**Product**
A single-wafer shipper for diced wafers held on hoop rings, supplied with its 5 inch hoop ring.

**Who needs it and why**
Dicing houses send cut wafers, still on stretched tape, to die-bonding plants. The dies must arrive apart, clean and untouched.

**Must fit**
- 5 inch hoop ring: 152 mm outside, 140 to 141 mm bore, 6 mm high. The ring we supply has a 141 mm bore, for customers' expanders and bonders.
- Customers' own 4 inch hoop ring: 135 mm outside, 123 mm bore, 7 mm high.
- Wafers 125 x 0.625 mm and 100 x 0.525 mm, on 0.09 mm tape.
- Customers' tape expanders, which press with up to 1 kN.

**Protection**
- Hoop moves no more than 0.6 mm sideways from centre, and no more than 0.6 mm up and down.
- At least 0.5 mm clear over the wafer, either way up.
- Stays shut through a 50 g shock.
- Tape stays taut for six months.
- Surface resistance of the enclosure 10^4 to 10^11 ohms.

**Handling**
- Opens and shuts in gloved hands, without tools, with no more than 20 N at any one point.
- Lasts 20 openings.
- Hoop lifts out without the tape being touched.
- Shut size within 220 x 220 mm.
- Twenty stack in a carton 260 mm high inside, locate each other and put no load on the wafers.
- No more than 90 g with the 5 inch hoop, without wafer.

**Environment**
- Storage and transport from -20 to 60 °C.
- Rinsed in deionised water before use; a sealed outer bag keeps out moisture.

**Volume and cost**
- 100,000 sets a year.
- Aim: no more than 1.50 USD a set, with tooling paid back in the first year.

The designer's answer:

**What the wafer has to survive**

The dies sit on tape at the hoop's top face, so the hoop must be held by its rings alone. A 125 mm wafer weighs about 18 g (7.7 cm³ of silicon). With a hoop of about 17 g and a lid of about 29 g, a 50 g shock pulls at the closure with 0.064 kg x 50 x 9.81 = 31 N. In a stack of twenty, the lowest shipper carries nineteen others of about 93 g, or 17 N. I design for 20 N, and this load must pass round the wafer.

**One folded skin or two moulded trays**

Two injection-moulded trays with a hinge would be stiff. At a 1.2 mm wall, the 0.073 m² of flat outline, a quarter larger once shaped, comes to about 109 cm³. In ABS that is about 114 g before the hoop, over the 90 g limit, and it needs two large moulds.

I form base, hinge and lid together from 0.6 mm PET sheet. The flat outline of 386.5 x 188 mm weighs about 58 g. One tool gives every formed feature, there is no hinge pin or latch to buy, and this serves the cost aim. A loose formed lid would use as much sheet and could get lost. The sheet is a carbon-loaded grade, to drain charge.

**Two hoop sizes in one base**

Side by side, the hoops need 152 + 135 = 287 mm, too wide for 220 mm. One common groove would let the small hoop slide almost 9 mm each way. So the base has two concentric grooves.

The outer groove is 152.8 mm across at its foot. The ridge between the grooves has only the 2.5 mm between a 135 mm hoop and a 140 mm bore to stand in. With 0.25 mm of play on each side it is 2 mm wide at the foot and 4.6 mm high. Its inner wall has 1.5° of draft where the grooves' other walls have 3°, because it shrinks away from the tool.

Four 16 mm finger pockets reach 10 mm beyond the large hoop. The ridge is broken beside each, so that a fingertip also reaches the small one.

**Stopping the hoop without touching the dies**

The large hoop's top stands at 6 mm and the lid's face at 6.5 mm, which leaves 0.5 mm of play. A round relief 3.6 mm deep takes the lid away from the dies.

The small hoop is 7 mm high and stands on a floor raised by 0.5 mm, so its top is at 7.5 mm. Four ribs in the relief stop it at 7.8 mm. They must reach in over the 135 mm hoop, and their tips at 60 mm radius overlap the rim of a 125 mm wafer. That wafer's top is at 6 + 0.09 + 0.625 = 6.715 mm, so the ribs clear it by 1.08 mm, or 0.58 mm upside down with the play taken up.

Below, a 119 mm disc stands 3.5 mm high and catches the large hoop's tape after 2.5 mm of sag.

**A closure that leaves the tool**

A snap undercut would have to be stripped off the tool in every cycle. I use a press fit instead. The lid's recess fits over a rounded-square platform. The sides slope at 16° with 0.25 mm of play and guide the lid on. The four corners stand at 1°, with a foot radius of 30.7 mm on the base and 30.45 mm on the lid, and grip by 0.25 mm.

With an estimated corner stiffness of 155 N/mm and friction of 0.28, less the outward push of the 1° taper, each corner holds about 10 N, so four hold about 41 N against 31 N. The gripping faces are the sheet's free side, so grip depends on wall thickness. The corners form thinner than the 0.48 mm mean, and the tool is cut for 0.40 mm there. Cut for the mean, it would lose 0.08 mm on each half, most of the grip.

To open the shipper, thumbs push the flanges apart at 20 mm notches. Those in the lid and the base are 23.5 mm out of line, so each bares the opposite flange.

**A hinge from the same sheet**

The fold is formed as a 60° trough, 5.2 mm long, behind a stiff bead. It curls to a 1 mm inside radius when shut. Its skin strains by 0.24 x (1/1.24 - 1/4.96) = 15%. PET stretches that far without tearing but takes a set, so the lid stays roughly where it is left.

**Keeping the tape taut**

The hoop is two polycarbonate rings with the tape pinched between them at 146 mm. Their 0.75° tapers match, so they bear evenly between their rounded edges, and these R0.6 edges lead them together over the film. A 0.2 mm bead on the inner ring enters a groove in the outer.

The drawn interference is 0.1 mm on the diameter. I allow each moulded taper 0.6 mm, all on the tight side, so any two rings grip. The tightest pair has 1.3 mm, and the tape adds 0.18 mm. The outer ring takes about 0.68 mm of that: 0.68/146 x 2,300 MPa = 11 MPa, under the 14 MPa I allow for steady stress in polycarbonate. The pair then measures about 152.7 x 140.2 mm and still enters its groove.

**Stacking round the wafer**

Resting each shipper on the relief below would load the panel over the dies. Four curved bosses on the lid's corners enter the hollow platform of the next base instead. They locate it and hold it 0.3 mm off the relief. The pitch is 11.36 mm.

**Making 100,000 sets**

- **Shell:** plug-assisted vacuum forming, lying flat. It asks for draft, rounded bends and no undercut. The outline is then routed and deburred, with the flange cut back at both hinge ends.
- **Rings:** injection moulding, which gives the tapers and bead directly. The inner ring is gated on its underside and is 5.4 mm high, so the gate marks stay 0.6 mm off the groove's floor. The outer ring's gate is trimmed flush on its outside wall.

Sheet, resin and the outer bag are bought; the shipper itself has no bought-in parts.

**Order of assembly**

1. Form, trim and deburr the shell. Rinse and dry the shell and both rings.
2. Set the inner ring on the expander, rounded edge up, and stretch the tape over it, wafer up.
3. Press on the outer ring, rounded edge down, until the tops are flush. Cut off the spare tape.
4. Lay the hoop in its groove, fold the lid over and press the four corners home. Stack the shut shippers and seal the outer bag.

**Check against the brief**

- **Hoop sizes:** met for the grooves. The supplied hoop is 152 x 141 x 6 mm as drawn, but misses at the tight moulding limit, where the pair measures about 152.7 x 140.2 mm; bonder fit is to be tested. Before production, both ring moulds must be corrected to measured first rings, to narrow the 0.6 mm band to what bonders accept and bring the pressed pair to 152 x 141 mm; this may make the rings dearer.
- **Hoop movement, 0.6 mm:** as drawn, at rest, up and down 0.5 mm (large) and 0.3 mm (small); sideways about 0.5 mm from centre at most. This isn't yet shown for formed shells: the sheet's free side sets these sizes, and its wall can vary by more than the 0.1 mm left. The tool must be corrected to walls measured on first articles. How far the thin lid gives under shock is to be tested.
- **Clearance, 0.5 mm:** 0.58 mm at the worst place as drawn, at rest. The 0.08 mm in hand must cover uneven walls and the tape's sag upside down, both still to be measured; if they use it up, the ribs must be cut shallower. Tape movement under shock is to be tested.
- **50 g shock:** to be tested; about 41 N against 31 N by estimate. Corners 0.03 mm thinner on each half would use up that margin, so their fit must be recut to the wall they really form at.
- **Hand force, 20 N:** to be tested; 11 to 17 N a corner estimated for shutting.
- **20 openings:** to be tested.
- **Lifting out the hoop:** to be tested with gloves; the finger pockets bare its side, clear of the tape.
- **Expander, 1 kN:** to be tested; about 0.8 kN estimated for the tightest pair.
- **Taut for six months:** to be tested.
- **Shut size:** met, 188 x 193 mm within 220 x 220 mm.
- **Twenty in 260 mm:** met, 19 x 11.36 + 16.9 = 233 mm. The bosses locate each shipper on the next within about 1.7 mm.
- **No stack load on wafers:** the path runs through the bosses; whether the 0.3 mm gap stays open under 20 N is to be tested.
- **Mass, 90 g:** met, about 75 g.
- **Surface resistance:** to be tested on formed shells.
- **-20 to 60 °C:** both plastics stay below softening, at about 70 °C for PET and 145 °C for polycarbonate; how far the corner grip relaxes in warm storage, and whether the thin shell cracks under shock at -20 °C, are to be tested.
- **Rinsing:** met; there is no foam or metal. Whether the carbon-loaded sheet and its routed edges then shed particles onto the dies is to be tested.
- **Cost:** not costed. One forming tool, thin sheet and no bought fittings serve it, but the two ring moulds count too. Quotes for all three tools, and for forming and routing 100,000 sets a year, must be set against 1.50 USD a set and payback in the first year.

The thin skin has a price. A few newtons on the middle of the lid push it onto the dies, so the shipper must be held and pressed by its corners. Gloved hands will not always do so, and the need for untouched dies is therefore missed: the panel over the wafer, still flat in the model below, must be stiffened to bear a 20 N press before the forming tool is cut, which may call for thicker sheet, at some cost in mass. The corners' fit must then be reset to the new wall, or shutting them may take more than 20 N. The model also still has the uncorrected rings and the corner fit for the present sheet. The deepest-drawn places may form at only about 0.24 mm, to be measured on first articles.

design.py (build123d, millimetres) builds the pieces and their assembly, and ends with product, the parts list, where each made piece names the folder of its shop programs. Its other words: bodies: what moves as one, the first standing still; joins: how the copies of a body hold; joints: a tree, each at 0 in the pose drawn; loose: taken away before the rest moves; lifted: off the floor for this move; stops: copies that meet at the end of a range; order: each copy with the way it comes from, and how far; show: about six seconds of the product at work; limbs: a latch, tab or flap that bends as part of its piece; carries: the load of its use; yearly: how many are made in a year; spec: the ratings, loads, sizes and flows of such a product; tolerances: datums, sizes and fits that matter, by piece.

FILE: design.py
"""Single wafer shipper for 4 and 5 inch hoop rings: a one-piece vacuum-formed clamshell with the 5 inch hoop in it."""
from functools import cache
from math import radians, tan

from build123d import *


# Skin. Shell sizes hold on the inner face, heights count from the plane where the flanges meet.
GAUGE, WALL = 0.6, 0.48  # forming stretches the sheet to 1.25 times its area; drawn at the mean wall
DRAFT = 3
EDGE_R, BLEND_R = 1.2, 0.8
SLAB, SLAB_H = 220, 20  # the solid that each half is skinned from

# Flanges
WIDTH, FRONT, BACK = 188, 101.5, 85.5
FRONT_R, BACK_R, NECK_R = 17, 8, 2
NOTCH_D, NOTCH_R = 20, 1.5
BASE_NOTCHES, LID_NOTCHES = 124, 77

# Hinge: a formed round trough is the fold. It lies between a stiff bead on the base and a channel on the lid, which caps the bead when shut.
HINGE_W, BEAD_Y, BEAD_H = 172, 88.6, 2.7
TROUGH, FOLD_R = 60, 1  # the trough's arc as formed, and its inside radius when shut
LID_OPEN, FLAT = 118, 180
CROWN = Axis((0, BEAD_Y, BEAD_H - BLEND_R), (-1, 0, 0))
TO_FOLD = Vector(0, 0, 1).rotate(Axis.X, -TROUGH)
FOLD = CROWN.position + TO_FOLD * (BLEND_R + FOLD_R)  # centre of the shut fold
BEAD = [(87.3, 0), (87.5, BEAD_H)]  # (y, z) of each bend
CHANNEL = [(86.4, 0), (86.8, FOLD.Z + FOLD_R)]

# Closure: the sloping sides overlap against dust and lead the lid on; the four upright corners are a press fit, which keeps it shut
PLATFORM, PLATFORM_H, RECESS_H, SIDE_DRAFT = 168.4, 5.5, 6.5, 16
CORNER, CORNER_R, RUN_OUT_R = 52.5, 30.7, 2.5  # centre and foot radius of the set-in corners, and the round in which they end
CORNER_DRAFT = 1  # a self-locking taper in place of an undercut, which would hold the shell on its tool
SIDE_PLAY, CORNER_GRIP = 0.25, 0.25  # radial; the two thin walls give by the grip, and each corner holds about 10 N
CORNER_WALL = 0.4  # the upright corners form thinner than the mean and grip with their free side, so the tool is cut for this wall there

# Hoops
HOOP_OD, HOOP_ID, HOOP_H, LEAST_BORE = 152, 141, 6, 140  # trade size for 125 mm wafers
SMALL_HOOP_OD = 135  # trade size for 100 mm wafers
HOOP_JOINT = 146
HOOP_GRIP, HOOP_DRAFT = 0.1, 0.75  # interference on the diameter, between matching tapers
HOOP_BAND = 0.6  # moulding tolerance on each taper's diameter, all on the tight side, so that any two rings grip
LOCK_H, LOCK_W = 0.2, 3  # a bead on the inner hoop locks the tape into a groove in the outer
TAPE_R = 0.6  # the rounded edges lead the rings together over the tape
GATE_ROOM = 0.6  # the pair stands on the outer hoop; the inner ends so much higher, which keeps its gate marks off the floor

# Grooves in the base, for hoops of 152 x 140 to 141 x 6 and 135 x 123 x 7; the outer floor lies at flange level
SEAT_H, SEAT_R = 0.5, 3  # the inner floor lifts the small hoop to the lid's ribs
HOOP_PLAY, RIDGE_PLAY, GROOVE_R = 0.4, 0.25, 0.3
RIDGE_ID, RIDGE_OD, RIDGE_H, RIDGE_R = SMALL_HOOP_OD + 2 * RIDGE_PLAY, LEAST_BORE - 2 * RIDGE_PLAY, 4.6, 0.7
RIDGE_DRAFT = 1.5  # on its inner wall, which shrinks away from the tool
DISC_D, DISC_H, DISC_R = 119, SEAT_H + 3, 1.6
POCKET_AT, POCKET_D, POCKET_FLOOR_R, POCKET_MOUTH_R = 78, 16, 4, 2
GAP_W, GAP_DRAFT, GAP_R = 16, 12, 1.5

# Lid
RELIEF_D, RELIEF_H, RELIEF_DRAFT = 145.5, 3.6, 20
RIB_TIP, RIB_W, RIB_R, RIB_EDGE_R, RIB_DRAFT = 60, 7, 3, 1, 8
RIB_H = 2.3  # level from root to tip: the ribs stop the small hoop, and stay 1 mm clear of a 125 mm wafer on the large one
BOSS_ARC, BOSS_W, BOSS_DRAFT = 23.8, 9.5, 4
STACK_GAP = 0.3  # between the relief and the next base, which stands on the bosses
BOSS_H = PLATFORM_H + RELIEF_H + STACK_GAP


def lean(height, angle=DRAFT):
    return height * tan(radians(angle))


def shift(grow, draft=DRAFT):
    """How far the foot of a sloping wall moves sideways when wall and floor both move out by grow."""
    return lean(grow, 45 - draft / 2)


def edges_at(part, z):
    """The level edges at one height, without the slab's own."""
    level = part.edges().filter_by(lambda e: all(abs((e @ t).Z - z) < 1e-4 for t in (0, 0.5, 1)))
    return level.filter_by(lambda e: abs((e @ 0).X) < WIDTH / 2)


def corner_room(height, radius, grow):
    """The room by which a corner is set in at its foot, so that it stands upright between the sloping sides."""
    foot, clear, top = radius + shift(grow * CORNER_WALL / WALL, CORNER_DRAFT), radius + RUN_OUT_R, height + grow
    with BuildPart() as room:
        with BuildSketch(Plane.XZ) as section:
            Polygon((foot, grow), (clear, grow), (clear, top), (foot - lean(height, CORNER_DRAFT), top), align=None)
            fillet(section.vertices().sort_by_distance((foot, grow))[0], BLEND_R - grow)
        revolve(revolution_arc=90)
        run_out = revolve(section.sketch, Axis((clear, 0, 0), (0, 0, 1)), 90)
        mirror(run_out, Plane.XZ.rotated((0, 0, 45)))
    return room.part


def deck(hinge, height, edge_r, side_play, corner_r, grow):
    """A flange with its half of the hinge and of the closure. grow moves every face outward."""
    size = PLATFORM + 2 * (side_play + shift(grow, SIDE_DRAFT))
    with BuildPart() as body:
        with BuildSketch(Plane.YZ) as side:
            end = SLAB / 2
            Polygon((-end, 0), (-end, -SLAB_H), (end, -SLAB_H), (end, hinge[-1][1]), *hinge[::-1], align=None)
            fillet(side.vertices().filter_by_position(Axis.X, BACK, BEAD_Y), BLEND_R)
            offset(amount=grow, kind=Kind.INTERSECTION)
        extrude(amount=SLAB / 2, both=True)
        with BuildSketch(Plane.XY.offset(grow)):
            RectangleRounded(size, size, size / 2 - CORNER)
        extrude(amount=height, taper=SIDE_DRAFT)
        fillet(edges_at(body, height + grow), edge_r + grow)
        fillet(edges_at(body, grow), BLEND_R - grow)
        with PolarLocations(0, 4), Locations((CORNER, CORNER)):
            add(corner_room(height, corner_r, grow), mode=Mode.SUBTRACT)
    return body.part


@cache
def base_form(grow):
    """All that lies under the base's inner face (grow 0) or under its outer face (-WALL)."""
    top = PLATFORM_H + grow
    with BuildPart() as body:
        add(deck(BEAD, PLATFORM_H, EDGE_R, 0, CORNER_R, grow))

        # the well for the hoops, with finger pockets on the diagonals, is sunk too deep and then floored
        with BuildPart(mode=Mode.SUBTRACT) as well:
            with BuildSketch(Plane.XY.offset(top)), PolarLocations(POCKET_AT, 4, 45), Locations(Rot(0, 0, 180)):
                Circle(POCKET_D / 2 - shift(grow))
            extrude(amount=-PLATFORM_H - GROOVE_R, taper=DRAFT)
            fillet(edges_at(well, grow - GROOVE_R), POCKET_FLOOR_R - grow)
            with BuildSketch(Plane.XY.offset(top)):
                Circle(HOOP_OD / 2 + HOOP_PLAY + lean(PLATFORM_H) - shift(grow))
            extrude(amount=-2 * PLATFORM_H, taper=DRAFT)
            fillet(well.edges(Select.NEW), POCKET_MOUTH_R + grow)
            split(bisect_by=Plane.XY.offset(grow))
            fillet(edges_at(well, grow), GROOVE_R - grow)
        fillet(body.faces().filter_by(Plane.XY).sort_by(Axis.Z)[-1].inner_wires()[0].edges(), EDGE_R + grow)

        # the inner groove's floor, and the central disc
        with BuildSketch(Plane.XZ), Locations((0, grow)):
            Polygon((0, 0), (RIDGE_OD / 2, 0), (RIDGE_ID / 2, SEAT_H), (0, SEAT_H), align=None)
        revolve()
        fillet(body.edges(Select.LAST).filter_by(GeomType.CIRCLE), SEAT_R)
        with BuildSketch(Plane.XY.offset(grow)):
            Circle(DISC_D / 2 + shift(grow))
        extrude(amount=DISC_H, taper=DRAFT)
        fillet(body.edges(Select.NEW), GROOVE_R - grow)
        fillet(edges_at(body, DISC_H + grow), DISC_R + grow)

        # the ridge between the two grooves, broken beside the pockets
        with BuildPart() as ridge:
            inner, outer, crest = RIDGE_ID / 2 - shift(grow, RIDGE_DRAFT), RIDGE_OD / 2 + shift(grow), RIDGE_H + grow
            with BuildSketch(Plane.XZ.rotated((0, 0, 45))):
                Polygon((inner, grow), (outer, grow), (outer - lean(RIDGE_H), crest), (inner + lean(RIDGE_H, RIDGE_DRAFT), crest), align=None)
            revolve()
            foot = GAP_W / 2 - shift(grow, GAP_DRAFT)
            mouth = foot + lean(RIDGE_H, GAP_DRAFT)
            for turn in (45, -45):
                with BuildSketch(Plane.XZ.rotated((0, 0, turn))), Locations((0, grow)):
                    Polygon((-foot, 0), (foot, 0), (mouth, RIDGE_H), (-mouth, RIDGE_H), align=None)
                extrude(amount=RIDGE_OD, both=True, mode=Mode.SUBTRACT)
            fillet(edges_at(ridge, crest).filter_by(GeomType.LINE), GAP_R + grow)
            fillet(edges_at(ridge, crest).filter_by(GeomType.CIRCLE), RIDGE_R + grow)
        fillet(body.edges(Select.NEW), GROOVE_R - grow)
    return body.part


@cache
def lid_form(grow):
    """All that lies under the shut lid's inner face (grow 0) or under its outer face (WALL)."""
    roof = RECESS_H + grow
    with BuildPart() as body:
        add(deck(CHANNEL, RECESS_H, BLEND_R, SIDE_PLAY, CORNER_R - CORNER_GRIP, grow))

        # the relief over the wafer, and the four flat ribs that stand in it
        with BuildSketch(Plane.XY.offset(roof).rotated((0, 0, 45))):
            Circle(RELIEF_D / 2 + shift(grow, RELIEF_DRAFT))
        extrude(amount=RELIEF_H, taper=RELIEF_DRAFT)
        with BuildPart(mode=Mode.SUBTRACT) as ribs:
            spread = lean(RIB_H, RIB_DRAFT) - shift(grow, RIB_DRAFT)
            with BuildSketch(Plane.XY.offset(roof + RELIEF_H)), PolarLocations(RELIEF_D / 2, 4):
                RectangleRounded(RELIEF_D - 2 * (RIB_TIP - spread), RIB_W + 2 * spread, RIB_R + spread)
            extrude(amount=-RIB_H, taper=RIB_DRAFT)
            fillet(edges_at(ribs, roof + RELIEF_H - RIB_H), RIB_EDGE_R - grow)
        fillet(body.edges(Select.NEW) - edges_at(body, roof + RELIEF_H), RIB_EDGE_R + grow)
        fillet(edges_at(body, roof + RELIEF_H), BLEND_R + grow)

        # corner pockets, whose backs locate and carry the hollow corners of the next base in a stack
        with BuildSketch(Plane.XY.offset(roof)):
            with BuildLine(mode=Mode.PRIVATE):
                arc = CenterArc((CORNER, CORNER), BOSS_ARC, 0, 90)
            with PolarLocations(0, 4):
                SlotArc(arc, BOSS_W + 2 * shift(grow, BOSS_DRAFT))
        extrude(amount=BOSS_H, taper=BOSS_DRAFT)
        fillet(edges_at(body, roof + BOSS_H), BLEND_R + grow)
        land = body.faces().filter_by(Plane.XY).filter_by_position(Axis.Z, roof - 0.01, roof + 0.01)[0]
        fillet(land.inner_wires().edges(), BLEND_R - grow)
    return body.part


def flange(notches, fold_y):
    """The trimmed outline of one half, as far as the fold."""
    with BuildSketch() as outline:
        with Locations((0, -FRONT)):
            Rectangle(WIDTH, FRONT + BACK, align=(Align.CENTER, Align.MIN))
        fillet(outline.vertices().group_by(Axis.Y)[0], FRONT_R)
        fillet(outline.vertices().group_by(Axis.Y)[-1], BACK_R)
        with Locations((-notches / 2, -FRONT), (notches / 2, -FRONT)):
            Circle(NOTCH_D / 2, mode=Mode.SUBTRACT)
        fillet(outline.vertices().group_by(Axis.Y)[0].sort_by(Axis.X)[1:-1], NOTCH_R)
        Rectangle(HINGE_W, fold_y, align=(Align.CENTER, Align.MIN))
        fillet(outline.vertices().group_by(Axis.Y)[-2], NECK_R)
    return outline.sketch


def skin(above, below, outline):
    """One half: the sheet between its two faces, trimmed to the outline."""
    with BuildPart() as half:
        add(above)
        add(below, mode=Mode.SUBTRACT)
        extrude(outline, amount=SLAB_H - 1, both=True, mode=Mode.INTERSECT)
    return half.part


def fold(opening):
    """Axis and arc of the trough with the lid so far open. It keeps its length, so its radius grows as it uncurls."""
    arc = FLAT + TROUGH - opening
    return Axis(FOLD + TO_FOLD * (FOLD_R + WALL / 2) * opening / arc, (1, 0, 0)), arc


def opened(lid, opening):
    """Takes what is drawn in the shut lid's place to the end of the trough."""
    axis, arc = fold(0)
    return lid.rotate(axis, -arc).rotate(*fold(opening))


def pivot():
    """The point about which the open lid turns to shut: where the trough's two lines of symmetry cross."""
    shut, ajar = [Axis(axis.position, TO_FOLD.rotate(Axis.X, arc / 2)) for axis, arc in map(fold, (0, LID_OPEN))]
    return shut.intersect(ajar)


def web(opening, width=HINGE_W):
    """The back of the bead and the trough."""
    with BuildPart() as strip:
        with BuildSketch(Plane.XZ.offset(-BEAD_Y)) as section, Locations((0, BEAD_H - WALL / 2)):
            Rectangle(width, WALL)
        revolve(axis=CROWN, revolution_arc=TROUGH)
        revolve(section.sketch.rotate(CROWN, TROUGH), *fold(opening))
    return strip.part


def make_shell(opening=LID_OPEN):
    """Base, hinge and lid in one skin. It leaves the forming tool lying flat, with all its features."""
    base = skin(base_form(0), base_form(-WALL), flange(BASE_NOTCHES, BEAD_Y))
    lid = skin(lid_form(WALL), lid_form(0), flange(LID_NOTCHES, FOLD.Y))
    with BuildPart() as shell:
        add([base, web(opening), opened(lid, opening)])
    return shell.part


def hoop(bore, outside, lock_d, lock):
    """A ring on its flat face, with the rounded edges up. lock adds the bead or cuts the groove, at mid height on lock_d."""
    taper = lean(HOOP_H, HOOP_DRAFT)
    with BuildPart() as ring:
        with BuildSketch(Plane.XZ) as section:
            Polygon((bore / 2, 0), (outside / 2, 0), (outside / 2 - taper, HOOP_H), (bore / 2 + taper, HOOP_H), align=None)
            fillet(section.vertices().group_by(Axis.Y)[-1], TAPE_R)
            with BuildLine():
                lower, upper = [(lock_d / 2 - LOCK_H, (HOOP_H + width) / 2) for width in (-LOCK_W, LOCK_W)]
                ThreePointArc(lower, (lock_d / 2 + LOCK_H, HOOP_H / 2), upper)
                Line(upper, lower)
            make_face(mode=lock)
        revolve()
    return ring.part


def make_inner_hoop():
    joint = HOOP_JOINT + HOOP_GRIP
    with BuildPart() as ring:
        with Locations((0, 0, -GATE_ROOM)):
            add(hoop(HOOP_ID, joint + lean(HOOP_H, HOOP_DRAFT), joint, Mode.ADD))
        split(bisect_by=Plane.XY)
    return ring.part


def make_outer_hoop():
    return hoop(HOOP_JOINT - lean(HOOP_H, HOOP_DRAFT), HOOP_OD, HOOP_JOINT, Mode.SUBTRACT)


if __name__ == "__main__":
    assembly = Compound(children=[
        Location((0, 0, WALL)) * make_shell(),  # Shell-1
        Location((0, 0, WALL + GATE_ROOM)) * make_inner_hoop(),  # Inner hoop-1
        Location((0, 0, WALL + HOOP_H), (180, 0, 0)) * make_outer_hoop(),  # Outer hoop-1
    ])

product = {
    "name": "Hoop ring single wafer shipper",
    "yearly": 100000,
    "pieces": {
        "Shell": {"folder": "shell", "material": "PET", "finish": "#34353a plastic"},  # a carbon-loaded static-control grade
        "Inner hoop": {"folder": "inner_hoop", "material": "PC", "finish": "#f6f0dc plastic"},
        "Outer hoop": {"folder": "outer_hoop", "material": "PC", "finish": "#f6f0dc plastic"},
    },
    "bodies": {"shell": ["Shell-1"], "hoop": ["Inner hoop-1", "Outer hoop-1"]},
    "joins": [["Outer hoop-1", "Inner hoop-1", "press"]],  # over the lock bead; in use the tape lies between and adds 0.18 to the grip
    "joints": [{"name": "unload", "type": "slide", "on": "shell", "moves": "hoop", "at": [0, 0, WALL], "axis": [0, 0, 1], "range": [0, 200], "loose": True}],
    "limbs": [{"name": "lid", "of": "Shell-1", "box": [[-SLAB / 2, pivot().Y, 0], [SLAB / 2, SLAB, SLAB]],
               "at": [0, pivot().Y, WALL + pivot().Z], "axis": [1, 0, 0], "range": [LID_OPEN - FLAT, LID_OPEN], "lifted": True}],
    "stops": [{"joint": "lid", "at": LID_OPEN, "between": ["lid", "Shell-1"]},  # flange on flange, and kept there by the grip of the four corners
              {"joint": "unload", "at": 0, "between": ["Outer hoop-1", "Shell-1"]}],
    "order": [
        {"put": ["Shell-1"]},
        # the user presses the rings together on an expander, with the taped wafer between them
        {"group": "hoop", "steps": [{"put": ["Inner hoop-1"]}, {"put": ["Outer hoop-1"], "from": [0, 0, 1], "travel": 20}]},
        {"put": ["@hoop"], "from": [0, 0, 1], "travel": 30},
    ],
    "show": [
        {"move": {"unload": 40}, "seconds": 1}, {"move": {"unload": 0}, "seconds": 1},
        {"move": {"lid": LID_OPEN}, "seconds": 2}, {"move": {"lid": 0}, "seconds": 2},
    ],
    "carries": [{"on": ["Inner hoop-1", "Outer hoop-1"], "newtons": 20}],  # a hand on the hoop or on the shut lid; a stack's 20 N goes round it, through the bosses
    "tolerances": {name: {"features": [{"at": [HOOP_JOINT / 2, 0, z], "size": band} for z in (GATE_ROOM, (HOOP_H + LOCK_W) / 2)]}
                   for name, band in (("Inner hoop", [0, HOOP_BAND]), ("Outer hoop", [-HOOP_BAND, 0]))},
    "spec": {
        "size": [WIDTH, None, None], "grams": 75, "wafer": 125, "range_c": [-20, 60],
        # hoop rings are trade sizes, with no formal standard
        "mates": [["Shell-1", "hoop ring 152", [0, 0, WALL], [0, 0, 1]],
                  ["Shell-1", "hoop ring 135", [0, 0, WALL], [0, 0, 1]]],
    },
}
